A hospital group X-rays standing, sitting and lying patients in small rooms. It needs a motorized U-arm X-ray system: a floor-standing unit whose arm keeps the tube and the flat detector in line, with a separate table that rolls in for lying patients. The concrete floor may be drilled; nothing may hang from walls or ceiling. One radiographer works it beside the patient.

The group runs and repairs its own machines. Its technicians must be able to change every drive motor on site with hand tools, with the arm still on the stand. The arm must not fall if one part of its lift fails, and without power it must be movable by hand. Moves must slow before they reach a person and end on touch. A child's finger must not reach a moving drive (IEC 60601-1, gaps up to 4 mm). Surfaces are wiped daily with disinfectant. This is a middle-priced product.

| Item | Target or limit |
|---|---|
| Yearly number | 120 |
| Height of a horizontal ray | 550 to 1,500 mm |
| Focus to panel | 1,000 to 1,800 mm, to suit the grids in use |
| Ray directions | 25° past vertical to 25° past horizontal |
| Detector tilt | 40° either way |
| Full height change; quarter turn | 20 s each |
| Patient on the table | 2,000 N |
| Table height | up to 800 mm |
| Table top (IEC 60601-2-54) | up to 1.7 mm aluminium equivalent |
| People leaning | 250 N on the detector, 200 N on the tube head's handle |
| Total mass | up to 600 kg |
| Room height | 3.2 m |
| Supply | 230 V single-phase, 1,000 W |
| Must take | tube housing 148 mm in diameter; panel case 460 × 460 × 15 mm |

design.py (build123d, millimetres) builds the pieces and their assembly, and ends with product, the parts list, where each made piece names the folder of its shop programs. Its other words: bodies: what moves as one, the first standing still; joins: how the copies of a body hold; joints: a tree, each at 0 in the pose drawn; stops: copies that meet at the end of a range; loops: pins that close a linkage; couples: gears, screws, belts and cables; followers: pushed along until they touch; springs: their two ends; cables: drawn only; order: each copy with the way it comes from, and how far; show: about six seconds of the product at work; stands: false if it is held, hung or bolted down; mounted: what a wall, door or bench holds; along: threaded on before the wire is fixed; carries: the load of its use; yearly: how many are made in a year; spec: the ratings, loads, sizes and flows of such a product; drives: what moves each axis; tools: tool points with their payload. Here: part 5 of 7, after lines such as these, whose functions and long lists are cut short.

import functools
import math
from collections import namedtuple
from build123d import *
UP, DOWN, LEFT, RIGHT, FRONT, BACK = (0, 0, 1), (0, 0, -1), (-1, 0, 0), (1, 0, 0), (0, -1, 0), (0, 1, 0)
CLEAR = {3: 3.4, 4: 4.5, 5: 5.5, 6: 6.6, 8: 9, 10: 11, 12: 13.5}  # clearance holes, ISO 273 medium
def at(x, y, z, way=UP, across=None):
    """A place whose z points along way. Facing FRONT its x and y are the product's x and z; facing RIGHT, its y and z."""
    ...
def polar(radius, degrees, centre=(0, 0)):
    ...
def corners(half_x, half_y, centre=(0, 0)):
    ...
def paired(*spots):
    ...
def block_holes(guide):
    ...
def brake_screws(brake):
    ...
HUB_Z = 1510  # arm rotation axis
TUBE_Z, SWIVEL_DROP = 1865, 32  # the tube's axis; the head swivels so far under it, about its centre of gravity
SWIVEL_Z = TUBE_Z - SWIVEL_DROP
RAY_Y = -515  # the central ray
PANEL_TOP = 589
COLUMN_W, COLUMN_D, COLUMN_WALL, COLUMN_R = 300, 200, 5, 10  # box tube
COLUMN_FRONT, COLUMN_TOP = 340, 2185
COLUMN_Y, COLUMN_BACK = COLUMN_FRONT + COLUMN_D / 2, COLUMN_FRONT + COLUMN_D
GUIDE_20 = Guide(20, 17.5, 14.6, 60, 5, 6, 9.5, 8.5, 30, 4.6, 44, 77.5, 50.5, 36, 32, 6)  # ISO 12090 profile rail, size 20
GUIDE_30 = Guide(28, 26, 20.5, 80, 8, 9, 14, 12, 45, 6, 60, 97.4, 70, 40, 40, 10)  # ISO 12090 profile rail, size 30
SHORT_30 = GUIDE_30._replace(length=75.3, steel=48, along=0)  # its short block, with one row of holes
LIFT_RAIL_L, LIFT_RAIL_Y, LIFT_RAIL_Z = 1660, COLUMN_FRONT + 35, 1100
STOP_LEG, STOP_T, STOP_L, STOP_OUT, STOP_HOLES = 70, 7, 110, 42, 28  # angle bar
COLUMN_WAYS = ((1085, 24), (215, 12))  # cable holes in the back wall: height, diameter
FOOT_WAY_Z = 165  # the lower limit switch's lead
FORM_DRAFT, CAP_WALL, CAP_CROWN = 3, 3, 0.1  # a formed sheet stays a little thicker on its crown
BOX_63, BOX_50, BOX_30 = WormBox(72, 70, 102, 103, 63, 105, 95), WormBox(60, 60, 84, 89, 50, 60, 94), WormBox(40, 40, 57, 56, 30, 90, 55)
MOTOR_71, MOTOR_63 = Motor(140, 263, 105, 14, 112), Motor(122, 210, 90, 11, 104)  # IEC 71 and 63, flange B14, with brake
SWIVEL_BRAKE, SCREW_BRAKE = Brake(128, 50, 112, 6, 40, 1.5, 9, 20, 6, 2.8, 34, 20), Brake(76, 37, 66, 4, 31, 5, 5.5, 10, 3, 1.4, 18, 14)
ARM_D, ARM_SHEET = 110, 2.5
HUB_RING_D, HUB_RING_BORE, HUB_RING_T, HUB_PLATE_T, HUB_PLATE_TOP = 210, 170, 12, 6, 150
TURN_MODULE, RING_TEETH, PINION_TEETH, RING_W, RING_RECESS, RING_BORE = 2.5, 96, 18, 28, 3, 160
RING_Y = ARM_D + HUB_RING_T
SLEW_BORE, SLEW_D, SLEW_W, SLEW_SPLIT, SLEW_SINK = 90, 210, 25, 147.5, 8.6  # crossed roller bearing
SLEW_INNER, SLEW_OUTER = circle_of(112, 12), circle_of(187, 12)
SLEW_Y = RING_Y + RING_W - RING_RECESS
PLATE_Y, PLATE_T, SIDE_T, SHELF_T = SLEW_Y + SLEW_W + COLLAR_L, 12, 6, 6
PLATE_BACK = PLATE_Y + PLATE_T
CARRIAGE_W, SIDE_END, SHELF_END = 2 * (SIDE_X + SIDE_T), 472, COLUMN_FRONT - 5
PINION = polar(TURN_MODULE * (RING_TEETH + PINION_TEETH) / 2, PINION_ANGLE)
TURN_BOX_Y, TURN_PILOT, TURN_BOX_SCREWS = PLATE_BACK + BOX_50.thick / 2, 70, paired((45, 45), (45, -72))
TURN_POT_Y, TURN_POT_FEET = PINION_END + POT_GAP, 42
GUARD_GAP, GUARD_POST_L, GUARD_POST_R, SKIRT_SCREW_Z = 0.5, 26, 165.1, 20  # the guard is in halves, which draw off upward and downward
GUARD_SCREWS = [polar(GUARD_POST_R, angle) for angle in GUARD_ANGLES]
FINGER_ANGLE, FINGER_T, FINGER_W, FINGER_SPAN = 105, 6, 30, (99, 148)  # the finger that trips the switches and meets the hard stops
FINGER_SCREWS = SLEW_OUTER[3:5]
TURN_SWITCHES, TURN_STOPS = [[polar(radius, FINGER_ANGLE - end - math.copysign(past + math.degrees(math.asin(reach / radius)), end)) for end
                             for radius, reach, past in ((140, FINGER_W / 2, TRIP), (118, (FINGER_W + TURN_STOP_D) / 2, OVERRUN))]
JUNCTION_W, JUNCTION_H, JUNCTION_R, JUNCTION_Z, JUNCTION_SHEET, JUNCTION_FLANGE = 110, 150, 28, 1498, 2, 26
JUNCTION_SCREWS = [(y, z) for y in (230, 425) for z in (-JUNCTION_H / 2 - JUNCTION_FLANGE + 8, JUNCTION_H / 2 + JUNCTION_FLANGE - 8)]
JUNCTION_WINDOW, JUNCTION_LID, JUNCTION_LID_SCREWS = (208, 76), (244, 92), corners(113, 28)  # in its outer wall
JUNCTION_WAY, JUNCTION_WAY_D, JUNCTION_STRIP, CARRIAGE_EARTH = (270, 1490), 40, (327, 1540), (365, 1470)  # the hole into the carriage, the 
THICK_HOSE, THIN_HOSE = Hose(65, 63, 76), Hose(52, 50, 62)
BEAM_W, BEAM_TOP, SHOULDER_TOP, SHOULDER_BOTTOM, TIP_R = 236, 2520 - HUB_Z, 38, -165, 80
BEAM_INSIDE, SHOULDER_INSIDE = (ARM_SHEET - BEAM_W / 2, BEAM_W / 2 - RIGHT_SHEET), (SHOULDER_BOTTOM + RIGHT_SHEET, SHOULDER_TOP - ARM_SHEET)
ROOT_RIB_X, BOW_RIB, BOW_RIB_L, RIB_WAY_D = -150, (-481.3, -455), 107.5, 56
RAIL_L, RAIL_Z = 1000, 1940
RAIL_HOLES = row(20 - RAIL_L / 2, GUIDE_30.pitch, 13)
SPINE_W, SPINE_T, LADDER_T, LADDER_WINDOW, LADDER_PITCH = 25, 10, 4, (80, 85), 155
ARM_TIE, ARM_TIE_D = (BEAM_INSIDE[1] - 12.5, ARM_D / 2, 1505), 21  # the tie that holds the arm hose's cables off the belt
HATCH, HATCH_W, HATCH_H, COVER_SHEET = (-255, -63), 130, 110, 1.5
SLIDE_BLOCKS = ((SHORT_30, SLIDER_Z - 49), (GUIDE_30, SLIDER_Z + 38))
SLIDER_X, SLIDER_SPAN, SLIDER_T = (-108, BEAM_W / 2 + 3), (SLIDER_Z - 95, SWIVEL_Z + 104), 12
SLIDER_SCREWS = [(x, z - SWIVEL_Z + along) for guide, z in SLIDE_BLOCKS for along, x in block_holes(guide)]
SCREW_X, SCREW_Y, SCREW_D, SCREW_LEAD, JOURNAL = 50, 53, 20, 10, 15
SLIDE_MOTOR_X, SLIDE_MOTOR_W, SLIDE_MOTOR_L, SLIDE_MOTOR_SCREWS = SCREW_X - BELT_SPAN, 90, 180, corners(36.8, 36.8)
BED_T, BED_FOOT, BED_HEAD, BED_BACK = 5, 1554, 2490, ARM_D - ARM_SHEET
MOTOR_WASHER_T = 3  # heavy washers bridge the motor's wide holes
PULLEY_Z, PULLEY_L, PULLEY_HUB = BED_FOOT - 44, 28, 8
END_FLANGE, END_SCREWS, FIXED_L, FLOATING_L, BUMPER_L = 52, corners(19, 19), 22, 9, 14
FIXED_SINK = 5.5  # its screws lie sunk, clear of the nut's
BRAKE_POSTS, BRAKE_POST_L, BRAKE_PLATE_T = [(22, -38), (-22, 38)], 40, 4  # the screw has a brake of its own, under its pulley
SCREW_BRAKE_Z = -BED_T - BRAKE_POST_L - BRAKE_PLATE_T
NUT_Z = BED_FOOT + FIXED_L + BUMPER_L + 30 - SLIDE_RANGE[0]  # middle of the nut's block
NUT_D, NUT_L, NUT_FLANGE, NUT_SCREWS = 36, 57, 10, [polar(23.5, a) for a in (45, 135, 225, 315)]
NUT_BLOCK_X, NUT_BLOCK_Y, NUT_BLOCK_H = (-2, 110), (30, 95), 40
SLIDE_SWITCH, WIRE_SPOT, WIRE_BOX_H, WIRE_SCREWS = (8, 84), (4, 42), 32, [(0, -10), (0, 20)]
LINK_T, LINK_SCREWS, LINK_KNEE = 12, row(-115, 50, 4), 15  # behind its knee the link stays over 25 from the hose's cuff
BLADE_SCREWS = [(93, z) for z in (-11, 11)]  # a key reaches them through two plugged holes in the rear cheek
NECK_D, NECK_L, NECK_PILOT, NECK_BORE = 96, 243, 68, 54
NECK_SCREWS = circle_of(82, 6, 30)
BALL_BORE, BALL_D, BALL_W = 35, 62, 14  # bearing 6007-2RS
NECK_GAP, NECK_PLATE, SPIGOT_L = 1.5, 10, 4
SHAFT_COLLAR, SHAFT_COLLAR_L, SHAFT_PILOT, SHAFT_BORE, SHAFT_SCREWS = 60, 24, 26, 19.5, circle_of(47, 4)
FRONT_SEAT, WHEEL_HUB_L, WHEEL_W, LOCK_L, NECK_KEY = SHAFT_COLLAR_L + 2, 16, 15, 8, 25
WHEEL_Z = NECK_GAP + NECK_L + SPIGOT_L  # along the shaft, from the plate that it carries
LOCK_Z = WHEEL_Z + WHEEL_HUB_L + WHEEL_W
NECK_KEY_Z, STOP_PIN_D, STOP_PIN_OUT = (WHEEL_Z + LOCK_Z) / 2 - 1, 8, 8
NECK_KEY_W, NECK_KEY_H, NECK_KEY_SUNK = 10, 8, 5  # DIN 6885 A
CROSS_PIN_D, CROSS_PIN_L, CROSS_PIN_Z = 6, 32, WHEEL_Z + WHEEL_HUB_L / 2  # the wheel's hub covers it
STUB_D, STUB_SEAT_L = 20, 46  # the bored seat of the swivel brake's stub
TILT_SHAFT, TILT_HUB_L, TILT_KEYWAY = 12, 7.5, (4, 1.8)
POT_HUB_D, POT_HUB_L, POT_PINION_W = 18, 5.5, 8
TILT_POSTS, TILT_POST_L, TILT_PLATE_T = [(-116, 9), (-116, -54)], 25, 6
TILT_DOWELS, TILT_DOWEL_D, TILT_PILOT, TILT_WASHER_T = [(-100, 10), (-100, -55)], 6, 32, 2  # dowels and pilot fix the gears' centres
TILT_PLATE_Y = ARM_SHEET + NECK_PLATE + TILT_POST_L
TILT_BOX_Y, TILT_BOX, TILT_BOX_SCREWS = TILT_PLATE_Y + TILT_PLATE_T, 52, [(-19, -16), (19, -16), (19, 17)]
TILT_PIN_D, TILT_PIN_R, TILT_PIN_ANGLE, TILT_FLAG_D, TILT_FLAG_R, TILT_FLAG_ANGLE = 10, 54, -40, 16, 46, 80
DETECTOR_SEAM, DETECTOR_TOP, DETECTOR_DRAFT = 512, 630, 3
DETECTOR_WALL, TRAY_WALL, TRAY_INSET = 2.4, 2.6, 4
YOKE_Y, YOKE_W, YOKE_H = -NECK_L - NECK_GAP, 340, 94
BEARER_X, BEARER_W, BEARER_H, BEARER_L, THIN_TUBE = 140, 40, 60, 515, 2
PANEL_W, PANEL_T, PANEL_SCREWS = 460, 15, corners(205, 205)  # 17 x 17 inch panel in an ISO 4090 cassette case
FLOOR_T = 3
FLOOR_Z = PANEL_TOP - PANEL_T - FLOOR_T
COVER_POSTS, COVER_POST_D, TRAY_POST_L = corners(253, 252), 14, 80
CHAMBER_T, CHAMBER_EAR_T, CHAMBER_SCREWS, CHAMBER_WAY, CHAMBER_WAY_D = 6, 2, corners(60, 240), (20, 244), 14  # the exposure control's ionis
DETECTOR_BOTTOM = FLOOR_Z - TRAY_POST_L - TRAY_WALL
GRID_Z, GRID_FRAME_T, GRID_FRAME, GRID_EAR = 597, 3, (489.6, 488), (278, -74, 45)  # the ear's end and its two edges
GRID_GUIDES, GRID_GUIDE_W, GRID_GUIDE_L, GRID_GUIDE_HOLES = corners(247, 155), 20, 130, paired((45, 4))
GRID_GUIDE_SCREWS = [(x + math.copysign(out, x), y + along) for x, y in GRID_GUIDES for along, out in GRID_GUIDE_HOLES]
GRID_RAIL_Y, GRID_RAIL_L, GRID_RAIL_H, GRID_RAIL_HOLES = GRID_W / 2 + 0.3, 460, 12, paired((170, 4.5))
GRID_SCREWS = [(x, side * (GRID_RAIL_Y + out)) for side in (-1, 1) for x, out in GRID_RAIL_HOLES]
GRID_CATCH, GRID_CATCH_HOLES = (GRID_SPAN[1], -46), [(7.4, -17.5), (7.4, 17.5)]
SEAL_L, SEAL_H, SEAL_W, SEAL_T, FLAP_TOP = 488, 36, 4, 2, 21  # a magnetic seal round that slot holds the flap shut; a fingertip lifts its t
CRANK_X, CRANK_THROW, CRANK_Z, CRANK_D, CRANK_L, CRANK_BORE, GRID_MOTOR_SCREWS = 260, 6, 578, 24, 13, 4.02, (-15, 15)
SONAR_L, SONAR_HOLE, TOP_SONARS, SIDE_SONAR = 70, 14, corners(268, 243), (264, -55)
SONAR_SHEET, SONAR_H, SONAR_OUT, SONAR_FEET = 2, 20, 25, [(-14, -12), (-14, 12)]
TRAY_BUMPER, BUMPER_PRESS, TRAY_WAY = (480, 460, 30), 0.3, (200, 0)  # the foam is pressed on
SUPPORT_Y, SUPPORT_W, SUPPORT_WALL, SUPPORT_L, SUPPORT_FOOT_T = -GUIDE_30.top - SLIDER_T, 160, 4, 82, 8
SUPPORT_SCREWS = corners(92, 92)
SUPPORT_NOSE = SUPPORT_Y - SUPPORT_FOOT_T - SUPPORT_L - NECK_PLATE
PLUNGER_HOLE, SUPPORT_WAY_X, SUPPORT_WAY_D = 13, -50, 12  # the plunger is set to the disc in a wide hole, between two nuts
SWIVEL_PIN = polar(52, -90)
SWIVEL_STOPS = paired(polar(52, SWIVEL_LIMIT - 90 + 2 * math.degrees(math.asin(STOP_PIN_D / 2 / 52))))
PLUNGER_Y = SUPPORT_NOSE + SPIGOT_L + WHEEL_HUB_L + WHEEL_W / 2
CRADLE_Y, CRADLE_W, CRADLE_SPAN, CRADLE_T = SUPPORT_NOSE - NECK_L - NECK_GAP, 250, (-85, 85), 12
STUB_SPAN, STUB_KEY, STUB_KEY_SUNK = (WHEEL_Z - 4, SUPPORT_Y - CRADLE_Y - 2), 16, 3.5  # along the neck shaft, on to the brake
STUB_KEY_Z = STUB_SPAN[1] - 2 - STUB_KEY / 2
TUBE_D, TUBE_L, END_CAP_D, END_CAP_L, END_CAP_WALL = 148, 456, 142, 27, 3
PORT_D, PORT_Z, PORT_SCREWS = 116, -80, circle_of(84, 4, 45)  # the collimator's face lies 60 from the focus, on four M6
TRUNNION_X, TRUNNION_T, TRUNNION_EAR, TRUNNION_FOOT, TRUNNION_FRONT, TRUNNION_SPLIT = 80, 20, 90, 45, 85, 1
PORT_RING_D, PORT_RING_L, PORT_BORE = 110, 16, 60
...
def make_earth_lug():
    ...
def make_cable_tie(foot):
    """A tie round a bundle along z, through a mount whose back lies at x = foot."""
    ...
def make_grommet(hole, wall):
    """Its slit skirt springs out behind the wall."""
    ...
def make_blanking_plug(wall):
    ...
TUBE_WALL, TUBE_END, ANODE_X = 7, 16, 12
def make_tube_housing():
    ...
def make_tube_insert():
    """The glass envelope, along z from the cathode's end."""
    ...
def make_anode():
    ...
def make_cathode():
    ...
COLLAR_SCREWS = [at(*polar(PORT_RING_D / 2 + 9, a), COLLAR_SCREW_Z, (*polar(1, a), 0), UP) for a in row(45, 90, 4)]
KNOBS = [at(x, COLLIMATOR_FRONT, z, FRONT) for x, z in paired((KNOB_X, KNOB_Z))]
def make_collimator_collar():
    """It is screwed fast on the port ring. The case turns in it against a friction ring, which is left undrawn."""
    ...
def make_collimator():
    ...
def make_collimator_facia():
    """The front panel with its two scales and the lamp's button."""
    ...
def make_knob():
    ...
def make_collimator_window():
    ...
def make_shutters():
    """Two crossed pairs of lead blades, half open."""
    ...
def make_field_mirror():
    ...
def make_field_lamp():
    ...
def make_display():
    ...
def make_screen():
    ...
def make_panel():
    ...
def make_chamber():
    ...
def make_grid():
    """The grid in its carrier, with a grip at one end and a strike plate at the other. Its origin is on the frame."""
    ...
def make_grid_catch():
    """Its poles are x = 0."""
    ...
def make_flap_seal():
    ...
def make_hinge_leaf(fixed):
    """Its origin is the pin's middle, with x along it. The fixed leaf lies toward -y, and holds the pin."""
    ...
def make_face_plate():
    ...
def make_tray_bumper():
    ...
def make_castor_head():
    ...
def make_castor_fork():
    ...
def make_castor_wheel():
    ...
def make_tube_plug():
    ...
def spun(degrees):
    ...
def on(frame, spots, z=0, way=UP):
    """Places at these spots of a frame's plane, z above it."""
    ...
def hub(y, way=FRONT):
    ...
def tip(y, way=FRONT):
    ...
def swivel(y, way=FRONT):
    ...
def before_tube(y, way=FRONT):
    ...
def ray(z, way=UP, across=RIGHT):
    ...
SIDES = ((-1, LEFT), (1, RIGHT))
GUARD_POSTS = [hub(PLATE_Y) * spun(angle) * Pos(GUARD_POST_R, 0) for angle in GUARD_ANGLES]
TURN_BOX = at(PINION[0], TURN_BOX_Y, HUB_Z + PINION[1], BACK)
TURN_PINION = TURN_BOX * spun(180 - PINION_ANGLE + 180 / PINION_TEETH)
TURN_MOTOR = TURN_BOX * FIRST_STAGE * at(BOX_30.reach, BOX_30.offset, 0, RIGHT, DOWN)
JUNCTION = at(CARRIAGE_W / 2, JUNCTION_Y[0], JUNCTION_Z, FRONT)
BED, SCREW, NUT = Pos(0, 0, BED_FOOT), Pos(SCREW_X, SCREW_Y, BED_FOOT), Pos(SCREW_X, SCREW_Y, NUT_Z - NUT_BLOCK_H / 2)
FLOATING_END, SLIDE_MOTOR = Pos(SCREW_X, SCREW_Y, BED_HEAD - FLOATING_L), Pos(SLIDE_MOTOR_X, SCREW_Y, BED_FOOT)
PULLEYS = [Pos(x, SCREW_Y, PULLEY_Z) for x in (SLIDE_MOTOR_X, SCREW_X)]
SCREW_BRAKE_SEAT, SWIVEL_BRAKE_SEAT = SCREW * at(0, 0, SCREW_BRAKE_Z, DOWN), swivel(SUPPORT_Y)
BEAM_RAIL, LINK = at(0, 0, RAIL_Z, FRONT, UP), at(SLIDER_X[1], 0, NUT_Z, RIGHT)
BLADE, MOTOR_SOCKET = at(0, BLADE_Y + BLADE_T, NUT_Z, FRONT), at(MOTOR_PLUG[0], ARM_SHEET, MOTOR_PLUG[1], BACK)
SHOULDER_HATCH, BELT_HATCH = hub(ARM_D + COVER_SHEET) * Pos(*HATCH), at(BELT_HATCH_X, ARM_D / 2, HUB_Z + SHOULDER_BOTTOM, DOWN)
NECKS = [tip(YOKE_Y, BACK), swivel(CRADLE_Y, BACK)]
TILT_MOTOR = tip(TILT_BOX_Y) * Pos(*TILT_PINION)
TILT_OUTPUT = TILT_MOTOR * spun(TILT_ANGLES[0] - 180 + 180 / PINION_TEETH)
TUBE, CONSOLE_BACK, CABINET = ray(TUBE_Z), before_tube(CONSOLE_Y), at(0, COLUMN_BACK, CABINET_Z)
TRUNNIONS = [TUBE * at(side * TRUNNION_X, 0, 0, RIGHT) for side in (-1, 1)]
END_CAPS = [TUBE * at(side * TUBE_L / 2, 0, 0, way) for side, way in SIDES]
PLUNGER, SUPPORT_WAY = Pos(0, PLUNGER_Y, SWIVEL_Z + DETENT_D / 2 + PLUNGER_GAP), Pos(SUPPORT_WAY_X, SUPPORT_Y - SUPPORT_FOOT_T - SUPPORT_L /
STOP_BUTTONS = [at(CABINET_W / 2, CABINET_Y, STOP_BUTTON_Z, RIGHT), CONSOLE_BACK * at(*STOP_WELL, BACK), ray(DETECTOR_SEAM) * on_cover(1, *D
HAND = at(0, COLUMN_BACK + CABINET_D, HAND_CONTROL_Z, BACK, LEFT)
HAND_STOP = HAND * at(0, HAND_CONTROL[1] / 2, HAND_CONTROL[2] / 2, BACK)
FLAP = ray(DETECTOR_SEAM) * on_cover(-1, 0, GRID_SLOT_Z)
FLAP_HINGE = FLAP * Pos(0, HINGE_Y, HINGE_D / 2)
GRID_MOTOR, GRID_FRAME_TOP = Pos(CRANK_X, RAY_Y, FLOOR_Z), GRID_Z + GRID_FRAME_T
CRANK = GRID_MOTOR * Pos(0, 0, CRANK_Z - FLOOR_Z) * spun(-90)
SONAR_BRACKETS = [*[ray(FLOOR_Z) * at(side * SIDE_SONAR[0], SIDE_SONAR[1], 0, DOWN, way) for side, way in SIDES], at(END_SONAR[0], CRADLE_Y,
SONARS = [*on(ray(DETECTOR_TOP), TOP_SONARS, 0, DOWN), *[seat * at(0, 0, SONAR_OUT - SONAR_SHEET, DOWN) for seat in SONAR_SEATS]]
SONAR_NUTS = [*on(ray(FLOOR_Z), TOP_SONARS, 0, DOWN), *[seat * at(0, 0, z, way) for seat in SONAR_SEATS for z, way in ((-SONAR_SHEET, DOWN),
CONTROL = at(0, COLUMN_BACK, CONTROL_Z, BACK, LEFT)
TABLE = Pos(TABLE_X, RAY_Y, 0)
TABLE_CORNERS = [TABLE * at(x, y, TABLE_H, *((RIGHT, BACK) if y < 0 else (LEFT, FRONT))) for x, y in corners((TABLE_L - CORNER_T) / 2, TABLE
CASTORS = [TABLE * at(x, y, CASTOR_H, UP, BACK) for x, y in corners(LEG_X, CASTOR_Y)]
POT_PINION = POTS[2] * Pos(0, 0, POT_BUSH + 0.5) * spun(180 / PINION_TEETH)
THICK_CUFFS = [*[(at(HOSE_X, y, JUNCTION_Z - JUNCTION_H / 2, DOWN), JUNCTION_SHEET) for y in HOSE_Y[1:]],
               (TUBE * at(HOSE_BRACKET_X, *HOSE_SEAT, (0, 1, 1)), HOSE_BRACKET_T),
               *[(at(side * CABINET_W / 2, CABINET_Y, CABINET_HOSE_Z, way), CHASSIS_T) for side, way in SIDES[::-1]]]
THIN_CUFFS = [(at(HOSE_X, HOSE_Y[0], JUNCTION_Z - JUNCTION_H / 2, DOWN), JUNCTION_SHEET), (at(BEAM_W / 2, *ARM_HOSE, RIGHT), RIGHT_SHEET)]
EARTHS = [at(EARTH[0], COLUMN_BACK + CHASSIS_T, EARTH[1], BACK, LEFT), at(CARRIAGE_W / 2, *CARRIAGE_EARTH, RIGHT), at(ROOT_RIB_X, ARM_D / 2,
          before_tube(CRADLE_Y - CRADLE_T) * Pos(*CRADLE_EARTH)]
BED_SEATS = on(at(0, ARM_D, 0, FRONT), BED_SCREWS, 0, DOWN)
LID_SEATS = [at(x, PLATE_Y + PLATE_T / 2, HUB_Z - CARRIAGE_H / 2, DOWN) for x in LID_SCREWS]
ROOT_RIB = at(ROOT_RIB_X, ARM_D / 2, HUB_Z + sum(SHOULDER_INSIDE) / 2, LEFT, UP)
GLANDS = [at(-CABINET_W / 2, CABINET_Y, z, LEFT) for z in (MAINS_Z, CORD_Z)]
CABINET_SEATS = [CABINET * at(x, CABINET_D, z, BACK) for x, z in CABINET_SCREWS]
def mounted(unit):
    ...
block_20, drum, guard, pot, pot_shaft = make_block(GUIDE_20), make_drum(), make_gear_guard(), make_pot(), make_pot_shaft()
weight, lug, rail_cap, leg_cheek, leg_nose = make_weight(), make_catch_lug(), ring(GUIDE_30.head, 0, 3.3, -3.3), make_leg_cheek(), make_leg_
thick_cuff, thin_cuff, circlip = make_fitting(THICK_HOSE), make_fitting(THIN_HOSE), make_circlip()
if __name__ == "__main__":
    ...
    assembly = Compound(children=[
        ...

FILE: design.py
        JUNCTION * JUNCTION_SIDE * make_junction_lid(),  # Junction lid-1
        *[place * standard("Lid screw") for place in on(JUNCTION * JUNCTION_SIDE, JUNCTION_LID_SCREWS, COVER_SHEET)],  # Lid screw
        *[place * standard("Lid nut") for place in on(JUNCTION * JUNCTION_SIDE, JUNCTION_LID_SCREWS, -JUNCTION_SHEET, DOWN)],  # Lid nut
        *[place * standard("Junction screw") for place in on(at(CARRIAGE_W / 2, 0, JUNCTION_Z, RIGHT), JUNCTION_SCREWS, JUNCTION_SHEET)],  # Junction screw
        *[place * thick_cuff for place, wall in THICK_CUFFS],  # Thick cuff
        *[place * at(0, 0, -wall, DOWN) * make_nut(THICK_HOSE.thread, 70, 7) for place, wall in THICK_CUFFS],  # Thick cuff nut
        *[place * thin_cuff for place, wall in THIN_CUFFS],  # Thin cuff
        *[place * at(0, 0, -wall, DOWN) * make_nut(THIN_HOSE.thread, 56, 7) for place, wall in THIN_CUFFS],  # Thin cuff nut
        # Arm rotation
        hub(PLATE_Y) * make_hub_sleeve(),  # Hub sleeve-1
        hub(SLEW_Y, BACK) * make_slew_inner_ring(),  # Slew inner ring-1
        hub(SLEW_Y, BACK) * make_slew_outer_ring(),  # Slew outer ring-1
        *[place * standard("Inner ring screw") for place in on(hub(PLATE_BACK), SLEW_INNER, 0, DOWN)],  # Inner ring screw
        *[place * standard("Outer ring screw") for place in on(hub(SLEW_Y + SLEW_W - SLEW_SINK), [s for s in SLEW_OUTER if s not in FINGER_SCREWS], 0, DOWN)],  # Outer ring screw
        hub(SLEW_Y + SLEW_W + FINGER_T) * make_stop_finger(),  # Stop finger-1
        *[place * standard("Finger screw") for place in on(hub(SLEW_Y + SLEW_W + FINGER_T), FINGER_SCREWS, 0, DOWN)],  # Finger screw
        *[place * standard("Turn stop") for place in on(hub(PLATE_BACK), TURN_STOPS)],  # Turn stop
        hub(RING_Y + RING_W) * make_ring_gear(),  # Ring gear-1
        *[hub(PLATE_Y - GUARD_GAP) * spun(turn) * guard for turn in (0, 180)],  # Gear guard
        *[place * make_guard_post() for place in GUARD_POSTS],  # Guard post
        *[place * SKIRT_SEAT * Pos(0, 0, CAP_CROWN) * standard("Skirt screw") for place in GUARD_POSTS],  # Skirt screw
        *[place * standard("Guard screw") for place in on(hub(PLATE_BACK), GUARD_SCREWS, 0, DOWN)],  # Guard screw
        TURN_PINION * Pos(0, 0, RING_Y - TURN_BOX_Y) * make_pinion_shaft(),  # Pinion shaft-1
        TURN_BOX * make_turn_reducer(),  # Turn reducer-1
        TURN_PINION * make_worm_wheel(BOX_50),  # Turn worm wheel-1
        TURN_BOX * FIRST_STAGE * make_turn_first_reducer(),  # Turn first reducer-1
        TURN_BOX * FIRST_STAGE * make_turn_worm(),  # Turn worm-1
        TURN_MOTOR * make_motor_frame(MOTOR_63),  # Turn motor-1
        TURN_MOTOR * make_stator(MOTOR_63.body - 30, *motor_marks(MOTOR_63)[:2]),  # Turn stator-1
        TURN_MOTOR * make_worm_rotor(MOTOR_63, BOX_30),  # Turn rotor-1
        TURN_MOTOR * make_brake(0.7 * MOTOR_63.body, *motor_marks(MOTOR_63)[2:], MOTOR_63.shaft),  # Turn brake-1
        *[place * standard("Turn reducer screw") for place in on(hub(PLATE_BACK + BOX_50.thick) * Pos(*PINION), TURN_BOX_SCREWS, 0, DOWN)],  # Turn reducer screw
        TURN_BOX * Pos(0, 0, TURN_POT_Y - TURN_BOX_Y) * make_turn_pot_bracket(),  # Turn pot bracket-1
        # Sickle arm
        hub(ARM_SHEET) * make_front_cheek(),  # Front cheek-1
        hub(ARM_D) * make_rear_cheek(),  # Rear cheek-1
        hub(BED_BACK) * make_left_wall(),  # Left wall-1
        hub(BED_BACK) * make_outer_rim(),  # Outer rim-1
        hub(BED_BACK) * make_tip_rim(),  # Tip rim-1
        hub(BED_BACK) * make_inner_rim(),  # Inner rim-1
        hub(BED_BACK) * make_right_wall(),  # Right wall-1
        ROOT_RIB * make_root_rib(),  # Root rib-1

        ROOT_RIB * Pos(0, 0, ARM_SHEET) * make_grommet(RIB_WAY_D, ARM_SHEET),  # Rib grommet-1
        Pos(*ARM_TIE) * make_cable_tie(BEAM_INSIDE[1] - ARM_TIE[0]),  # Cable tie-1
        Pos(BOW_RIB[0], ARM_D / 2, HUB_Z + BOW_RIB[1]) * make_bow_rib(),  # Bow rib-1
        at(0, ARM_SHEET + LADDER_T, RAIL_Z, FRONT) * make_rail_ladder(),  # Rail ladder-1
        at(0, ARM_SHEET + LADDER_T, RAIL_Z, BACK, UP) * make_spine(),  # Spine-1
        hub(ARM_D + HUB_PLATE_T) * make_hub_plate(),  # Hub plate-1
        hub(RING_Y) * make_hub_ring(),  # Hub ring-1
        tip(ARM_SHEET + NECK_PLATE) * make_tip_plate(),  # Tip plate-1
        at(sum(BEAM_INSIDE) / 2, ARM_D / 2, HUB_Z + BEAM_TOP, LEFT) * make_beam_cap(),  # Beam cap-1
        SHOULDER_HATCH * make_shoulder_hatch(),  # Shoulder hatch-1
        tip(ARM_D + COVER_SHEET) * make_tip_hatch(),  # Tip hatch-1
        BELT_HATCH * make_belt_hatch(),  # Belt hatch-1
        MOTOR_SOCKET * make_motor_socket(),  # Motor socket-1
        MOTOR_SOCKET * make_motor_plug(),  # Motor plug-1
        SHOULDER_HATCH * Pos(0, 0, STANDOFF_L) * make_arm_board(),  # Arm board-1
        *[place * standard("Standoff") for place in on(SHOULDER_HATCH, ARM_BOARD_SCREWS) + on(CONTROL, CONTROL_SCREWS)],  # Standoff
        *[place * Pos(0, 0, STANDOFF_L + BOARD_T) * standard("Board screw") for place in on(SHOULDER_HATCH, ARM_BOARD_SCREWS) + on(CONTROL, CONTROL_SCREWS)],  # Board screw
        # Tube slide
        BEAM_RAIL * make_rail(GUIDE_30, RAIL_L, RAIL_HOLES),  # Beam rail-1
        *[BEAM_RAIL * Pos(x, 0, GUIDE_30.height - GUIDE_30.sink) * standard("Beam rail screw") for x in RAIL_HOLES],  # Beam rail screw
        *[BEAM_RAIL * Pos(x, 0, GUIDE_30.height) * rail_cap for x in RAIL_HOLES],  # Rail cap
        BEAM_RAIL * Pos(SLIDE_BLOCKS[0][1] - RAIL_Z, 0, 0) * make_block(SHORT_30),  # Short slide block-1
        BEAM_RAIL * Pos(SLIDE_BLOCKS[1][1] - RAIL_Z, 0, 0) * make_block(GUIDE_30),  # Slide block-1
        BED * make_slide_bed(),  # Slide bed-1
        *[place * Pos(0, 0, 1) * standard("Bed screw") for place in BED_SEATS],  # Bed screw
        SLIDE_MOTOR * make_slide_motor(),  # Slide motor-1
        SLIDE_MOTOR * make_stator(SLIDE_MOTOR_W - 9, *SLIDE_STATOR),  # Slide stator-1
        SLIDE_MOTOR * make_slide_rotor(),  # Slide rotor-1
        SLIDE_MOTOR * make_brake(72, SLIDE_STATOR[1] + 10, SLIDE_MOTOR_L - 14, SLIDE_SHAFT),  # Slide brake-1
        *[place * ring(17, 6.4, MOTOR_WASHER_T) for place in on(SLIDE_MOTOR, SLIDE_MOTOR_SCREWS, -BED_T, DOWN)],  # Motor washer
        *[place * standard("Slide motor screw") for place in on(SLIDE_MOTOR, SLIDE_MOTOR_SCREWS, -BED_T - MOTOR_WASHER_T, DOWN)],  # Slide motor screw
        PULLEYS[0] * make_pulley(0),  # Motor pulley-1
        PULLEYS[1] * make_pulley(1),  # Screw pulley-1
        *[place * at(0, -radius, PULLEY_HUB / 2, FRONT) * standard("Pulley set screw") for place, radius in zip(PULLEYS, PULLEY_SCREW_R)],  # Pulley set screw
        PULLEYS[0] * Pos(0, 0, (PULLEY_L + PULLEY_HUB) / 2) * make_belt(),  # Belt-1
        *[place * ring(10, 5.3, BRAKE_POST_L) for place in on(SCREW, BRAKE_POSTS, -BED_T, DOWN)],  # Brake spacer
        SCREW * Pos(0, 0, SCREW_BRAKE_Z) * make_screw_brake_plate(),  # Screw brake plate-1
        *[place * standard("Brake post screw") for place in on(SCREW, BRAKE_POSTS, SCREW_BRAKE_Z, DOWN)],  # Brake post screw
        SCREW_BRAKE_SEAT * make_spring_brake(SCREW_BRAKE),  # Screw brake-1
        SCREW_BRAKE_SEAT * make_brake_disc(SCREW_BRAKE),  # Screw brake disc-1
        *[place * standard("Screw brake screw") for place in on(SCREW_BRAKE_SEAT, brake_screws(SCREW_BRAKE), SCREW_BRAKE.seat)],  # Screw brake screw
        SCREW * make_ball_screw(),  # Ball screw-1
        NUT * make_ball_nut(),  # Ball nut-1
        SCREW * make_end_support(FIXED_L, CLEAR[5], FIXED_SINK),  # Fixed support-1
        SCREW * make_inner_ring(JOURNAL, END_SPLIT, FIXED_L),  # Fixed support ring-1
        SCREW * at(0, 0, 0, DOWN) * make_lock_nut(JOURNAL, 22, 11),  # Screw lock nut-1
        FLOATING_END * make_end_support(FLOATING_L, 5),  # Floating support-1
        FLOATING_END * make_inner_ring(JOURNAL, END_SPLIT, FLOATING_L),  # Floating support ring-1
        *[place * standard("Fixed support screw") for place in on(SCREW, END_SCREWS, FIXED_L - FIXED_SINK)],  # Fixed support screw
        *[place * standard("Support washer") for place in on(FLOATING_END, END_SCREWS, FLOATING_L + BED_T)],  # Support washer
        *[place * standard("Floating support screw") for place in on(FLOATING_END, END_SCREWS, FLOATING_L + BED_T + 1)],  # Floating support screw
        *[place * ring(34, END_SPLIT + 1, BUMPER_L) for place in (SCREW * Pos(0, 0, FIXED_L), FLOATING_END * Pos(0, 0, -BUMPER_L))],  # Bumper
        Pos(SCREW_X, SCREW_Y, NUT_Z) * make_nut_block(),  # Nut block-1
        *[at(*SLIDE_SWITCH, NUT_Z + side * NUT_BLOCK_H / 2, (0, 0, -side)) * standard("Slide magnet") for side in (-1, 1)],  # Slide magnet
        *[place * standard("Ball nut screw") for place in on(NUT, NUT_SCREWS, -NUT_FLANGE, DOWN)],  # Ball nut screw
        BED * Pos(*WIRE_SPOT) * make_draw_wire(),  # Draw wire sensor-1
        *[place * standard("Draw wire screw") for place in on(BED * Pos(*WIRE_SPOT), WIRE_SCREWS, -BED_T, DOWN)],  # Draw wire screw
        at(*WIRE_SPOT, NUT_Z - NUT_BLOCK_H / 2, DOWN) * make_stud_end(4, 7, 7, 6),  # Draw wire end-1
        LINK * make_drive_link(),  # Drive link-1
        BLADE * make_link_blade(),  # Link blade-1
        *[place * standard("Blade screw") for place in on(BLADE, BLADE_SCREWS, 0, DOWN)],  # Blade screw
        *[place * make_blanking_plug(ARM_SHEET) for place in [*on(at(0, ARM_D, NUT_Z, FRONT), BLADE_SCREWS, 0, DOWN), Pos(SCREW_X, SCREW_Y, HUB_Z + BEAM_TOP)]],  # Beam plug
        *[place * standard("Link washer") for place in on(LINK, [(SUPPORT_Y + SLIDER_T / 2, z) for z in LINK_SCREWS], LINK_T)],  # Link washer
        *[place * standard("Link screw") for place in on(LINK, [(SUPPORT_Y + SLIDER_T / 2, z) for z in LINK_SCREWS], LINK_T + 1.6)],  # Link screw
        swivel(-GUIDE_30.top) * make_slider(),  # Slider-1
        *[place * standard("Slider screw") for place in on(swivel(SUPPORT_Y), SLIDER_SCREWS)],  # Slider screw
        SWIVEL_BRAKE_SEAT * make_spring_brake(SWIVEL_BRAKE),  # Swivel brake-1
        SWIVEL_BRAKE_SEAT * make_brake_disc(SWIVEL_BRAKE),  # Swivel brake disc-1
        *[place * standard("Swivel brake screw") for place in on(SWIVEL_BRAKE_SEAT, brake_screws(SWIVEL_BRAKE), SWIVEL_BRAKE.seat)],  # Swivel brake screw
        swivel(SUPPORT_Y) * make_support_foot(),  # Support foot-1
        swivel(SUPPORT_Y - SUPPORT_FOOT_T) * make_support_box(),  # Support box-1
        swivel(SUPPORT_NOSE + NECK_PLATE) * make_support_nose(),  # Support nose-1
        *[place * standard("Support screw") for place in on(swivel(SUPPORT_Y), SUPPORT_SCREWS, SUPPORT_FOOT_T)],  # Support screw
        SUPPORT_WAY * make_grommet(SUPPORT_WAY_D, SUPPORT_WALL),  # Support grommet-1
        *[at(0, PLUNGER_Y, SWIVEL_Z + SUPPORT_W / 2 - z, way) * standard("Plunger nut") for z, way in ((SUPPORT_WALL, DOWN), (0, UP))],  # Plunger nut
        PLUNGER * make_plunger_body(),  # Plunger body-1
        PLUNGER * make_plunger(),  # Plunger-1
        # The two necks: detector tilt, tube swivel
        *[place * make_neck() for place in NECKS],  # Neck
        *[place * make_neck_shaft() for place in NECKS],  # Neck shaft
        *[place * Pos(0, 0, z) * make_inner_ring(BALL_BORE, BALL_SPLIT, BALL_W) for place in NECKS for z in (FRONT_SEAT, WHEEL_Z - BALL_W)],  # Bearing inner ring
        *[place * Pos(0, 0, z) * make_outer_ring(BALL_D, BALL_SPLIT, BALL_W) for place in NECKS for z in (FRONT_SEAT, WHEEL_Z - BALL_W)],  # Bearing outer ring
        *[place * Pos(0, 0, FRONT_SEAT + BALL_W) * make_bearing_spacer() for place in NECKS],  # Bearing spacer
        *[place * standard("Neck screw") for neck, wall in zip(NECKS, (ARM_SHEET, 0)) for place in on(neck, NECK_SCREWS, NECK_GAP + NECK_L + NECK_PLATE + wall)],  # Neck screw
        *[place * at(BALL_BORE / 2 - NECK_KEY_SUNK, 0, NECK_KEY_Z, RIGHT, UP) * make_key(NECK_KEY, NECK_KEY_W, NECK_KEY_H) for place in NECKS],  # Neck key
        *[place * Pos(0, 0, LOCK_Z) * make_lock_nut(BALL_BORE, 52, LOCK_L) for place in NECKS],  # Neck lock nut
        NECKS[0] * Pos(0, 0, WHEEL_Z) * make_tilt_gear(),  # Tilt gear-1
        NECKS[1] * Pos(0, 0, WHEEL_Z) * make_detent_disc(),  # Detent disc-1
        NECKS[1] * make_brake_stub(),  # Brake stub-1
        NECKS[1] * at(0, -CROSS_PIN_L / 2, CROSS_PIN_Z, BACK) * standard("Cross pin"),  # Cross pin-1
        NECKS[1] * at(STUB_D / 2 - STUB_KEY_SUNK, 0, STUB_KEY_Z, RIGHT, UP) * make_key(STUB_KEY, SWIVEL_BRAKE.key, SWIVEL_BRAKE.key),  # Stub key-1
        *[place * standard("Stop pin") for place in on(swivel(CRADLE_Y + LOCK_Z - WHEEL_W - STOP_PIN_OUT), [SWIVEL_PIN], 0, DOWN) + on(swivel(SUPPORT_NOSE), SWIVEL_STOPS, 0, DOWN)],  # Stop pin
        # Detector tilt drive
        tip(YOKE_Y + LOCK_Z) * Pos(*polar(TILT_PIN_R, TILT_PIN_ANGLE)) * standard("Tilt stop"),  # Tilt stop-1
        tip(TILT_BOX_Y) * make_tilt_motor_plate(),  # Tilt motor plate-1
        *[place * standard("Tilt dowel") for place in on(tip(TILT_BOX_Y), TILT_DOWELS)],  # Tilt dowel
        *[place * ring(14, 6.4, TILT_POST_L) for place in on(tip(TILT_PLATE_Y), TILT_POSTS)],  # Motor plate spacer
        *[place * standard("Motor plate screw") for place in on(tip(TILT_BOX_Y), TILT_POSTS, 0, DOWN)],  # Motor plate screw
        TILT_MOTOR * make_tilt_motor(),  # Tilt motor-1
        TILT_OUTPUT * make_tilt_output(),  # Tilt motor shaft-1
        *[place * ring(15, 5.3, TILT_WASHER_T) for place in on(TILT_MOTOR, TILT_BOX_SCREWS, -TILT_BOX, DOWN)],  # Tilt motor washer
        *[place * standard("Tilt motor screw") for place in on(TILT_MOTOR, TILT_BOX_SCREWS, -TILT_BOX - TILT_WASHER_T, DOWN)],  # Tilt motor screw
        TILT_OUTPUT * Pos(0, 0, 0.5) * make_tilt_pinion(),  # Tilt pinion-1
        TILT_OUTPUT * at(-TILT_SHAFT / 2 - 5, 0, 4.25, LEFT) * standard("Pinion set screw"),  # Pinion set screw-1
        POT_PINION * make_pot_pinion(),  # Pot pinion-1
        POT_PINION * at(-POT_HUB_D / 2, 0, POT_HUB_L / 2, LEFT) * standard("Pot set screw"),  # Pot set screw-1
        # Detector
        tip(YOKE_Y) * make_detector_yoke(),  # Detector yoke-1
        *[place * standard("Yoke screw") for place in on(tip(YOKE_Y), SHAFT_SCREWS, NECK_PLATE)],  # Yoke screw
        *[at(side * BEARER_X, YOKE_Y - NECK_PLATE, FLOOR_Z - BEARER_H / 2, FRONT) * make_detector_bearer() for side in (-1, 1)],  # Detector bearer
        ray(FLOOR_Z) * make_detector_floor(),  # Detector floor-1
        ray(FLOOR_Z + FLOOR_T) * make_panel(),  # Flat panel-1
        *[place * standard("Panel screw") for place in on(ray(FLOOR_Z), PANEL_SCREWS, 0, DOWN)],  # Panel screw
        ray(PANEL_TOP) * make_chamber(),  # Exposure chamber-1
        *[place * ring(8, 4.3, PANEL_T) for place in on(ray(FLOOR_Z), CHAMBER_SCREWS, FLOOR_T)],  # Chamber spacer
        *[place * standard("Chamber screw") for place in on(ray(PANEL_TOP), CHAMBER_SCREWS, CHAMBER_EAR_T)],  # Chamber screw
        *[at(x, RAY_Y + y, FLOOR_Z + FLOOR_T, UP, (0, -x, 0)) * make_grid_guide() for x, y in GRID_GUIDES],  # Grid guide
        *[place * standard("Grid guide screw") for place in on(ray(FLOOR_Z), GRID_GUIDE_SCREWS, 0, DOWN)],  # Grid guide screw
        ray(GRID_Z) * make_grid_frame(),  # Grid frame-1
        *[ray(GRID_FRAME_TOP, UP, across) * Pos(0, GRID_RAIL_Y) * make_grid_rail() for across in (LEFT, RIGHT)],  # Grid rail
        ray(GRID_FRAME_TOP) * make_grid(),  # Grid-1
        *[place * standard("Grid screw") for place in on(ray(GRID_FRAME_TOP), GRID_SCREWS, GRID_RAIL_H)],  # Grid screw
        ray(GRID_FRAME_TOP) * Pos(*GRID_CATCH) * make_grid_catch(),  # Grid catch-1
        *[place * standard("Grid catch screw") for place in on(ray(GRID_FRAME_TOP) * Pos(*GRID_CATCH), GRID_CATCH_HOLES, 3)],  # Grid catch screw
        GRID_MOTOR * make_grid_motor(),  # Grid motor-1
        GRID_MOTOR * spun(-90) * make_grid_motor_shaft(),  # Grid motor shaft-1
        *[place * standard("Grid motor screw") for place in on(GRID_MOTOR, [(0, y) for y in GRID_MOTOR_SCREWS], FLOOR_T)],  # Grid motor screw
        CRANK * make_grid_crank(),  # Grid crank-1
        CRANK * Pos(0, CRANK_THROW, 1) * standard("Crank pin"),  # Crank pin-1
        ray(DETECTOR_SEAM) * make_detector_cover(),  # Detector cover-1
        FLAP * make_flap_seal(),  # Flap seal-1
        FLAP_HINGE * make_hinge_leaf(fixed=True),  # Flap hinge-1
        FLAP_HINGE * make_hinge_leaf(fixed=False),  # Flap hinge leaf-1
        FLAP * Pos(0, 0, SEAL_T) * make_grid_flap(),  # Grid flap-1
        ray(FACE_PLATE_Z) * make_face_plate(),  # Face plate-1
        *[place * make_cover_post() for place in on(ray(FLOOR_Z), COVER_POSTS, FLOOR_T)],  # Cover post
        *[place * make_tray_post() for place in on(ray(FLOOR_Z), COVER_POSTS, 0, DOWN)],  # Tray post
        ray(DETECTOR_SEAM - 0.5, DOWN) * make_detector_tray(),  # Detector tray-1
        *[place * standard("Tray screw") for place in on(ray(DETECTOR_BOTTOM), COVER_POSTS, 0, DOWN)],  # Tray screw
        # Collision sensors
        ray(DETECTOR_BOTTOM + BUMPER_PRESS, DOWN) * make_tray_bumper(),  # Tray bumper-1
        *[place * make_sonar_bracket() for place in SONAR_BRACKETS[:3]],  # Sonar bracket
        SONAR_BRACKETS[3] * make_leaning_bracket(),  # Leaning bracket-1
        *[place * standard("Sensor screw") for bracket in SONAR_BRACKETS for place in on(bracket, SONAR_FEET, SONAR_SHEET)],  # Sensor screw
        *[place * make_switch(SONAR_L) for place in SONARS],  # Collision sensor
        *[place * standard("Sensor nut") for place in SONAR_NUTS],  # Sensor nut
        on(ray(FLOOR_Z), SENSOR_BOX.spots, 0, DOWN)[0] * make_device(SENSOR_BOX, 1),  # Sensor box-1
        ray(FLOOR_Z + FLOOR_T) * Pos(*CHAMBER_WAY) * make_grommet(CHAMBER_WAY_D, FLOOR_T),  # Floor grommet-1
        *[place * standard("Sensor box screw") for place in on(ray(FLOOR_Z), SENSOR_BOX_SCREWS, -2, DOWN)],  # Sensor box screw
        # Tube head
        before_tube(CRADLE_Y) * make_cradle(),  # Cradle-1
        *[place * standard("Cradle screw") for place in on(swivel(CRADLE_Y), SHAFT_SCREWS, CRADLE_T)],  # Cradle screw
        *[place * make_trunnion_saddle() for place in TRUNNIONS],  # Trunnion saddle
        *[place * standard("Saddle screw") for place in on(before_tube(CRADLE_Y), corners(TRUNNION_X, TRUNNION_FOOT), 0, DOWN)],  # Saddle screw
        *[place * make_trunnion_cap() for place in TRUNNIONS],  # Trunnion cap
        *[place * standard("Clamp screw") for place in on(before_tube(RAY_Y), corners(TRUNNION_X, TRUNNION_EAR), 16)],  # Clamp screw
        TUBE * make_tube_housing(),  # Tube housing-1
        TUBE * at(0, 0, 0, RIGHT) * make_tube_insert(),  # Tube insert-1
        TUBE * at(0, 0, 0, RIGHT) * make_anode(),  # Anode-1
        TUBE * at(0, 0, 0, RIGHT) * make_cathode(),  # Cathode-1
        TUBE * at(0, 0, 0, RIGHT) * ring(TUBE_D - 2 * TUBE_WALL, 56, 70, 75),  # Anode stator-1
        *[place * make_tube_end_cap() for place in END_CAPS],  # Tube end cap
        *[place * standard("End cap screw") for cap in END_CAPS for place in on(cap, END_CAP_SCREWS, END_CAP_WALL)],  # End cap screw
        ray(TUBE_Z + PORT_Z, DOWN) * make_port_ring(),  # Port ring-1
        *[place * standard("Port screw") for place in on(ray(TUBE_Z + PORT_Z, DOWN), PORT_SCREWS, PORT_RING_L)],  # Port screw
        TUBE * make_collimator_collar(),  # Collimator collar-1
        TUBE * make_collimator(),  # Collimator-1
        TUBE * make_collimator_facia(),  # Collimator facia-1
        TUBE * make_collimator_window(),  # Collimator window-1
        TUBE * make_shutters(),  # Shutters-1
        TUBE * make_field_mirror(),  # Field mirror-1
        TUBE * make_field_lamp(),  # Field lamp-1
        *[TUBE * place * make_knob() for place in KNOBS],  # Knob
        *[TUBE * place * standard("Collimator screw") for place in COLLAR_SCREWS],  # Collimator screw

        TUBE * at(HOSE_BRACKET_X, 0, 0, RIGHT) * make_hose_bracket(),  # Hose bracket-1
        *[place * standard("Hose bracket screw") for place in on(before_tube(CRADLE_Y + HOSE_BRACKET_T), HOSE_BRACKET_SCREWS, 0, DOWN)],  # Hose bracket screw
        # Console
        CONSOLE_BACK * make_console_bracket(),  # Console bracket-1
        *[place * standard("Console bracket screw") for place in on(CONSOLE_BACK, BRACKET_SCREWS)],  # Console bracket screw
        *[at(0, CONSOLE_Y - HANDLE_Z, TUBE_Z, way, across) * make_handle_half() for way, across in ((BACK, LEFT), (FRONT, RIGHT))],  # Handle half
        CONSOLE_BACK * Pos(*CONSOLE_WAY) * make_grommet(CONSOLE_WAY_D, BRACKET_T),  # Console grommet-1
        CONSOLE_BACK * make_console_shell(),  # Console shell-1
        *[place * standard("Console screw") for place in on(CONSOLE_BACK, CONSOLE_SCREWS, -BRACKET_T, DOWN)],  # Console screw
        CONSOLE_BACK * Pos(0, 0, FACE_Z) * make_keypad(),  # Keypad-1
        CONSOLE_BACK * Pos(0, SCREEN_Z) * make_display(),  # Display-1
        CONSOLE_BACK * Pos(0, SCREEN_Z) * make_screen(),  # Screen-1
        CONSOLE_BACK * Pos(0, 0, KEY_BOARD_Z - BOARD_T) * make_key_board(),  # Key board-1
        *[place * standard("Key board screw") for place in on(CONSOLE_BACK, KEY_BOARD_SCREWS, KEY_BOARD_Z - BOARD_T, DOWN)],  # Key board screw
        # Cabinet
        CABINET * make_cabinet_chassis(),  # Cabinet chassis-1
        CABINET * make_cabinet_cover(),  # Cabinet cover-1
        *[place * ring(8, 4.3, COVER_WASHER_T) for place in CABINET_SEATS],  # Cover washer
        *[place * make_device(INVERTER, 7) for place in mounted(INVERTER)],  # Inverter
        mounted(SUPPLY)[0] * make_device(SUPPLY, 24),  # Power supply-1
        mounted(BREAKER)[0] * make_main_switch(),  # Circuit breaker-1
        mounted(FILTER)[0] * make_device(FILTER, 1),  # Mains filter-1
        *[place * make_device(CONTACTOR, 2) for place in mounted(CONTACTOR)],  # Contactor
        mounted(SAFETY_RELAY)[0] * make_device(SAFETY_RELAY, 1),  # Safety relay-1
        *[place * make_device(TERMINALS, 23) for place in (*mounted(TERMINALS), at(CARRIAGE_W / 2, *JUNCTION_STRIP, RIGHT))],  # Terminal strip
        *[place * standard("Strip screw") for place in on(at(CARRIAGE_W / 2, 0, 0, RIGHT), STRIP_SCREWS, 2)],  # Strip screw
        *[at(x, COLUMN_BACK + CHASSIS_T + 2, z, BACK) * standard("Device screw") for x, z in DEVICE_SCREWS],  # Device screw
        CONTROL * Pos(0, 0, STANDOFF_L) * make_control_board(),  # Control board-1
        *[place * ring(10, 5.3, 1) for place in EARTHS + BED_SEATS + LID_SEATS],  # Earth washer
        *[place * Pos(0, 0, 1) * make_earth_lug() for place in EARTHS],  # Earth lug
        *[place * Pos(0, 0, 2) * standard("Earth screw") for place in EARTHS],  # Earth screw
        EARTHS[2] * at(0, 0, -ARM_SHEET, DOWN) * standard("Earth nut"),  # Earth nut-1
        at(0, COLUMN_BACK, COLUMN_WAYS[0][0], BACK) * make_grommet(COLUMN_WAYS[0][1], COLUMN_WALL),  # Large grommet-1
        at(0, COLUMN_BACK, COLUMN_WAYS[1][0], BACK) * make_grommet(COLUMN_WAYS[1][1], COLUMN_WALL),  # Small grommet-1
        at(STOP_HOLES, COLUMN_FRONT, FOOT_WAY_Z, FRONT) * make_grommet(COLUMN_WAYS[1][1], COLUMN_WALL),  # Small grommet-2
        GLANDS[0] * make_gland(),  # Mains gland-1
        GLANDS[1] * make_gland(),  # Cord gland-1
        *[place * at(0, 0, -CHASSIS_T, DOWN) * make_nut(20, 26, 6) for place in GLANDS],  # Gland nut
        HAND * make_hand_control(),  # Hand control-1
        *[place * standard("Hand magnet") for place in on(HAND, HAND_MAGNETS)],  # Hand magnet
        HAND_STOP * make_hand_stop(),  # Hand stop-1
        *[place * make_stop_body() for place in STOP_BUTTONS],  # Stop button body
        *[place * make_stop_head() for place in STOP_BUTTONS],  # Stop button
        *[place * at(0, 0, -wall, DOWN) * make_lock_nut(22, 29, 6) for place, wall in zip(STOP_BUTTONS, (CHASSIS_T, CONSOLE_WALL, DETECTOR_WALL))],  # Stop button nut
        *[place * make_stop_contacts() for place in STOP_BUTTONS],  # Stop contacts
        # Table
        *[TABLE * at(0, side * TABLE_W / 2, TABLE_H, UP, (-side, 0, 0)) * make_table_rail() for side in (-1, 1)],  # Table rail
        *[TABLE * at(side * EDGE_L / 2, 0, TABLE_H, UP, (0, side, 0)) * make_table_end_bar() for side in (-1, 1)],  # Table end bar
        *[place * make_table_corner() for place in TABLE_CORNERS],  # Table corner
        *[TABLE * at(side * TABLE_L / 2, end * (TABLE_W / 2 - y), TABLE_H + z, way) * standard("Corner screw") for side, way in SIDES for end in (-1, 1) for y, z in CORNER_SCREWS],  # Corner screw
        TABLE * Pos(0, 0, TOP_Z) * make_table_top(),  # Table top-1
        *[TABLE * at(side * LEG_X + x, 0, 0, RIGHT) * leg_cheek for side in (-1, 1) for x in (-LEG_W / 2, LEG_ROOM / 2)],  # Leg cheek
        *[TABLE * at(side * LEG_X, 0, 0, *facing) * leg_nose for side in (-1, 1) for facing in ((RIGHT, BACK), (LEFT, FRONT))],  # Leg nose
        *[TABLE * at(side * LEG_X, 0, 0, RIGHT) * make_leg_arch() for side in (-1, 1)],  # Leg arch
        *[TABLE * Pos(side * LEG_X, 0, SEAT_Z) * make_leg_seat() for side in (-1, 1)],  # Leg seat
        *[place * standard("Seat screw") for side in (-1, 1) for place in on(TABLE * Pos(side * LEG_X, 0, SEAT_Z), SEAT_SCREWS, 0, DOWN)],  # Seat screw
        *[TABLE * Pos(side * LEG_X, 0, FOOT_TOP - FOOT_W / 2) * make_table_foot() for side in (-1, 1)],  # Table foot
        *[TABLE * Pos(0, side * TIE_Y, FOOT_TOP - FOOT_W / 2) * make_table_tie() for side in (-1, 1)],  # Table tie
        *[TABLE * at(x, y, FOOT_TOP - FOOT_W / 2, (0, y, 0)) * make_tube_plug() for x, y in corners(LEG_X, FOOT_L / 2)],  # Tube plug
        *[place * make_castor_pad() for place in CASTORS],  # Castor pad
        *[place * make_castor_head() for place in CASTORS],  # Castor head
        *[place * make_castor_fork() for place in CASTORS],  # Castor fork
        *[place * make_castor_wheel() for place in CASTORS],  # Castor wheel
    ])


# ================================================================ The product
def copies(names):
    """The copies in a list such as "Deck-1, Weight-1..9"."""
    spans = [name.rsplit("-", 1) for name in names.split(", ")]
    return [f"{name}-{k}" for name, span in spans for k in range(int(span.split("..")[0]), int(span.split("..")[-1]) + 1)]


def made(material, finish, names):
    return {name: {"folder": name.lower().replace(" ", "_"), "material": material, "finish": finish} for name in names.split(", ")}


def bought(unit, material, finish, threads=(), **grams):
    """A bought unit's pieces, by their names and masses. Its threads are in the first."""
    pieces = {name.replace("_", " "): {"bought": unit, "material": material, "finish": finish, "grams": mass} for name, mass in grams.items()}
    if threads:
        next(iter(pieces.values()))["threads"] = list(threads)
    return pieces


def spot(place, x=0, y=0, z=0):
    return [round(value, 3) for value in (place * Pos(x, y, z)).position]


def heading(place):
    return [round(value, 4) for value in Plane(place).z_dir]


def thread(d, depth, place=Pos(), pitch=None, male=False):
    """A thread that runs from a place toward its -z."""
    return {"male": male, "d": d, "pitch": pitch or COARSE[d], "from": spot(place), "to": spot(place, z=-depth)}


def tapped(d, depth, spots, z=0, way=UP):
    return [thread(d, depth, at(x, y, z, way)) for x, y in spots]


def block_threads(guide):
    return tapped(guide.screw, guide.deep, block_holes(guide), guide.top)


def joined(how, piece, others):
    return [[piece, other, how] for other in copies(others)]


def pairs(how, first, second):
    return [[a, b, how] for a, b in zip(copies(first), copies(second))]


def hinge(name, base, moves, place, **more):
    return {"name": name, "type": "hinge", "on": base, "moves": moves, "at": spot(place), "axis": heading(place), **more}


def slide(name, base, moves, place, span, **more):
    return {"name": name, "type": "slide", "on": base, "moves": moves, "at": spot(place), "axis": heading(place), "range": list(span), **more}


def couple(follows, drive, ratio, between, **more):
    return {"follows": follows, "drive": drive, "ratio": ratio, "between": copies(between), **more}


def stop(joint, where, between):
    return {"joint": joint, "at": where, "between": copies(between)}


def put(names, way=None, travel=40, **more):
    """One step of the order. A name that begins with @ is a group."""
    return {"put": [names] if names[0] == "@" else copies(names), **({"from": list(way), "travel": travel} if way else {}), **more}


def each(names, way, travel=40):
    return [put(name, way, travel) for name in copies(names)]


def group(name, *steps):
    return {"group": name, "steps": list(steps)}


WHITE, GREY, DARK, PALE = "#f1f1ee paint", "#a3a1ab paint", "#5d666c paint", "#cfd2d6 paint"
LIFT_GEAR, TURN_GEAR = "worm gearbox 63, 100:1, with IEC 71 motor 0.37 kW 230 V and 24 V brake with lockable hand release", "double worm gearbox 50/30, 300:1, with IEC 63 motor 0.18 kW 230 V and 24 V brake"
SLIDE_DRIVE, X_RAY_TUBE = "three-phase motor 90 mm, 120 W 230 V 1300 rpm, with 24 V brake of 2 N m", "rotating-anode X-ray tube assembly 150 kV, foci 1.0 and 2.0 mm"
COLLIMATOR_UNIT, CASTOR_UNIT = "manual X-ray collimator with 24 V 20 W LED field lamp, friction knobs and turning collar", "braked swivel castor, 100 mm wheel, stem M12, 150 kg"
STOP_UNIT, SCREW_UNIT = "mushroom emergency stop switch for a 22 mm hole, 2 NC", "ball screw and nut 20 x 10, with a keyed end and a winding hexagon"
HAND_UNIT = "hand control with ten hold-to-run keys and mushroom emergency stop 2 NC, 24 V, RS-485, 5 m coiled cord, seats for two parking magnets"
PIECES = {
    **made("structural steel S355", WHITE, "Column, Right wall"),
    **made("mild steel S235", WHITE, "Base plate, Column flange, Lift stop, Deck, Drum brake plate, Carriage plate, Left carriage side, Right carriage side, Carriage floor, Floor tongue, "
           "Carriage roof, Catch lug, Front cheek, Rear cheek, Left wall, Outer rim, Tip rim, Inner rim, Root rib, Bow rib, Rail ladder, Spine, Hub plate, Hub ring, Tip plate, "
           "Beam cap, Drive link, Link blade, Support foot, Support box, Support nose, Detector yoke, Detector bearer, Detector floor, Hose bracket, Console bracket, Handle half, "
           "Leg seat, Table foot, Table tie, Castor pad"),
    **made("steel DC01", WHITE, "Front head cover, Rear head cover, Shoulder hatch, Belt hatch, Tip hatch, Grid flap, Cabinet cover, Leg cheek, Leg nose, Leg arch"),
    **made("steel DC01", GREY, "Junction box, Junction end, Junction lid"),
    **made("steel DC01", "zinc steel", "Drum cheek, Lift pot bracket, Turn pot bracket, Block shim, Sonar bracket, Leaning bracket, Cabinet chassis"),
    **made("mild steel S235", "zinc steel", "Weight yoke, Rope hanger, Stop finger, Slide bed, Screw brake plate, Tilt motor plate"),
    **made("mild steel S235", "blackened steel", "Bearing spacer"),
    **made("mild steel S235", DARK, "Weight"),
    **made("free-cutting steel 11SMnPb30", "zinc steel", "Cap post"),
    **made("steel C45", "blackened steel", "Drum shaft, Drum, Catch pawl, Hub sleeve, Ring gear, Pinion shaft, Neck shaft, Brake stub, Tilt gear, Tilt pinion, Detent disc, Grid crank"),
    **made("spring steel", "spring steel", "Catch spring"),
    **made("aluminium 6061-T6", WHITE, "Slider, Neck, Cradle, Trunnion saddle, Trunnion cap, Table corner"),
    **made("aluminium 6061-T6", "aluminium", "Guard post, Nut block, Port ring, Grid frame"),
    **made("aluminium 6063-T6", WHITE, "Table rail, Table end bar"),
    **made("acetal (POM)", "white plastic", "Weight guide, Grid guide, Grid rail, Pot pinion"),
    **made("ABS", "#5d666c plastic", "Column cap, Detector tray, Gear guard, Tube end cap"),
    **made("ABS", "#f1f1ee plastic", "Detector cover, Cover post"),
    **made("PA12", WHITE, "Console shell"), **made("PET", "#cfd2d6 plastic", "Keypad"),
    **made("PC", "clear", "Table top"), **made("FR4", "green", "Key board, Arm board, Control board"),
    **{name: {"bought": size} for name, size in DESIGNATION.items()},
    **bought(LIFT_GEAR, "aluminium", PALE, Lift_reducer=3500, Lift_motor=1900),
    **bought(LIFT_GEAR, "steel", "steel", Lift_worm_wheel=2200, Lift_stator=2900, Lift_rotor=2100, Lift_brake=1500, Lift_brake_lever=110),
    **bought(TURN_GEAR, "aluminium", PALE, tapped(4, 10, paired((TURN_POT_FEET, 0)), BOX_50.thick / 2), Turn_reducer=1900, Turn_first_reducer=700, Turn_motor=1400),
    **bought(TURN_GEAR, "steel", "steel", Turn_worm_wheel=1300, Turn_worm=600, Turn_stator=1900, Turn_rotor=1300, Turn_brake=1000),
    **bought(SLIDE_DRIVE, "aluminium", PALE, tapped(6, 14, SLIDE_MOTOR_SCREWS, 0, DOWN), Slide_motor=800),
    **bought(SLIDE_DRIVE, "steel", "steel", Slide_stator=1700, Slide_rotor=900, Slide_brake=700),
    **bought("spring-applied disc brake 150 N m, 24 V 55 W, bore 25, with lockable hand release", "steel", "zinc steel", Drum_brake=7000, Drum_brake_disc=900, Drum_brake_lever=160),
    **bought("spring-applied disc brake 16 N m, 24 V 30 W, bore 20", "steel", "zinc steel", Swivel_brake=2350, Swivel_brake_disc=250),
    **bought("spring-applied disc brake 2 N m, 24 V 15 W, bore 10", "steel", "zinc steel", Screw_brake=650, Screw_brake_disc=50),
    **bought("self-locking worm gear motor 24 V 40 W, 4.2 rpm, 12 N m, keyed shaft", "steel", "black paint", Tilt_motor=1250, Tilt_motor_shaft=100),
    **bought("gear motor 37 mm, 24 V 5 W, 100 rpm", "steel", "zinc steel", tapped(3, 6, [(0, y) for y in GRID_MOTOR_SCREWS]), Grid_motor=200, Grid_motor_shaft=6),
    **bought(f"profile rail 20, {LIFT_RAIL_L} long", "bearing steel", "#77797a paint", Lift_rail=3670),
    **bought("epoxy chocking compound for machine beds", "epoxy resin", "dark grey plastic", Rail_bed=100),
    **bought("interchangeable carriage for profile rail 20, 17.8 kN", "bearing steel", "ground steel", block_threads(GUIDE_20), Lift_block=300),
    **bought(f"profile rail 30, {RAIL_L} long", "bearing steel", "ground steel", Beam_rail=4470),
    **bought("interchangeable carriage for profile rail 30, 38.7 kN", "bearing steel", "ground steel", block_threads(GUIDE_30), Slide_block=880),
    **bought("short interchangeable carriage for profile rail 30, 23.7 kN", "bearing steel", "ground steel", block_threads(SHORT_30), Short_slide_block=600),
    **bought("hole cap for profile rail 30", "PP", "#2f7d5b plastic", Rail_cap=0.4),
    **bought("bolted crossed roller bearing 90 x 210 x 25, static 76.8 kN", "bearing steel", "ground steel", tapped(8, SLEW_W, SLEW_INNER, SLEW_W), Slew_inner_ring=1859, Slew_outer_ring=3041),
    **bought("ball bearing 6007-2RS, 35 x 62 x 14", "bearing steel", "ground steel", Bearing_inner_ring=55, Bearing_outer_ring=105),
    **bought(SCREW_UNIT, "bearing steel", "bright steel", [thread(JOURNAL, PULLEY_Z + PULLEY_L - BED_FOOT, pitch=1, male=True) | {"to": [0, 0, PULLEY_Z + PULLEY_L - BED_FOOT]}], Ball_screw=2200, Ball_nut=380),
    **bought("fixed end support with paired angular contact bearings, bore 15", "bearing steel", "blackened steel", Fixed_support=360, Fixed_support_ring=35),
    **bought("floating end support with ball bearing, bore 15", "bearing steel", "blackened steel", tapped(5, FLOATING_L, END_SCREWS, FLOATING_L), Floating_support=150, Floating_support_ring=15),
    **bought("lock nut M15 x 1", "steel", "blackened steel", [thread(JOURNAL, 11, Pos(0, 0, 11), 1)], Screw_lock_nut=16),
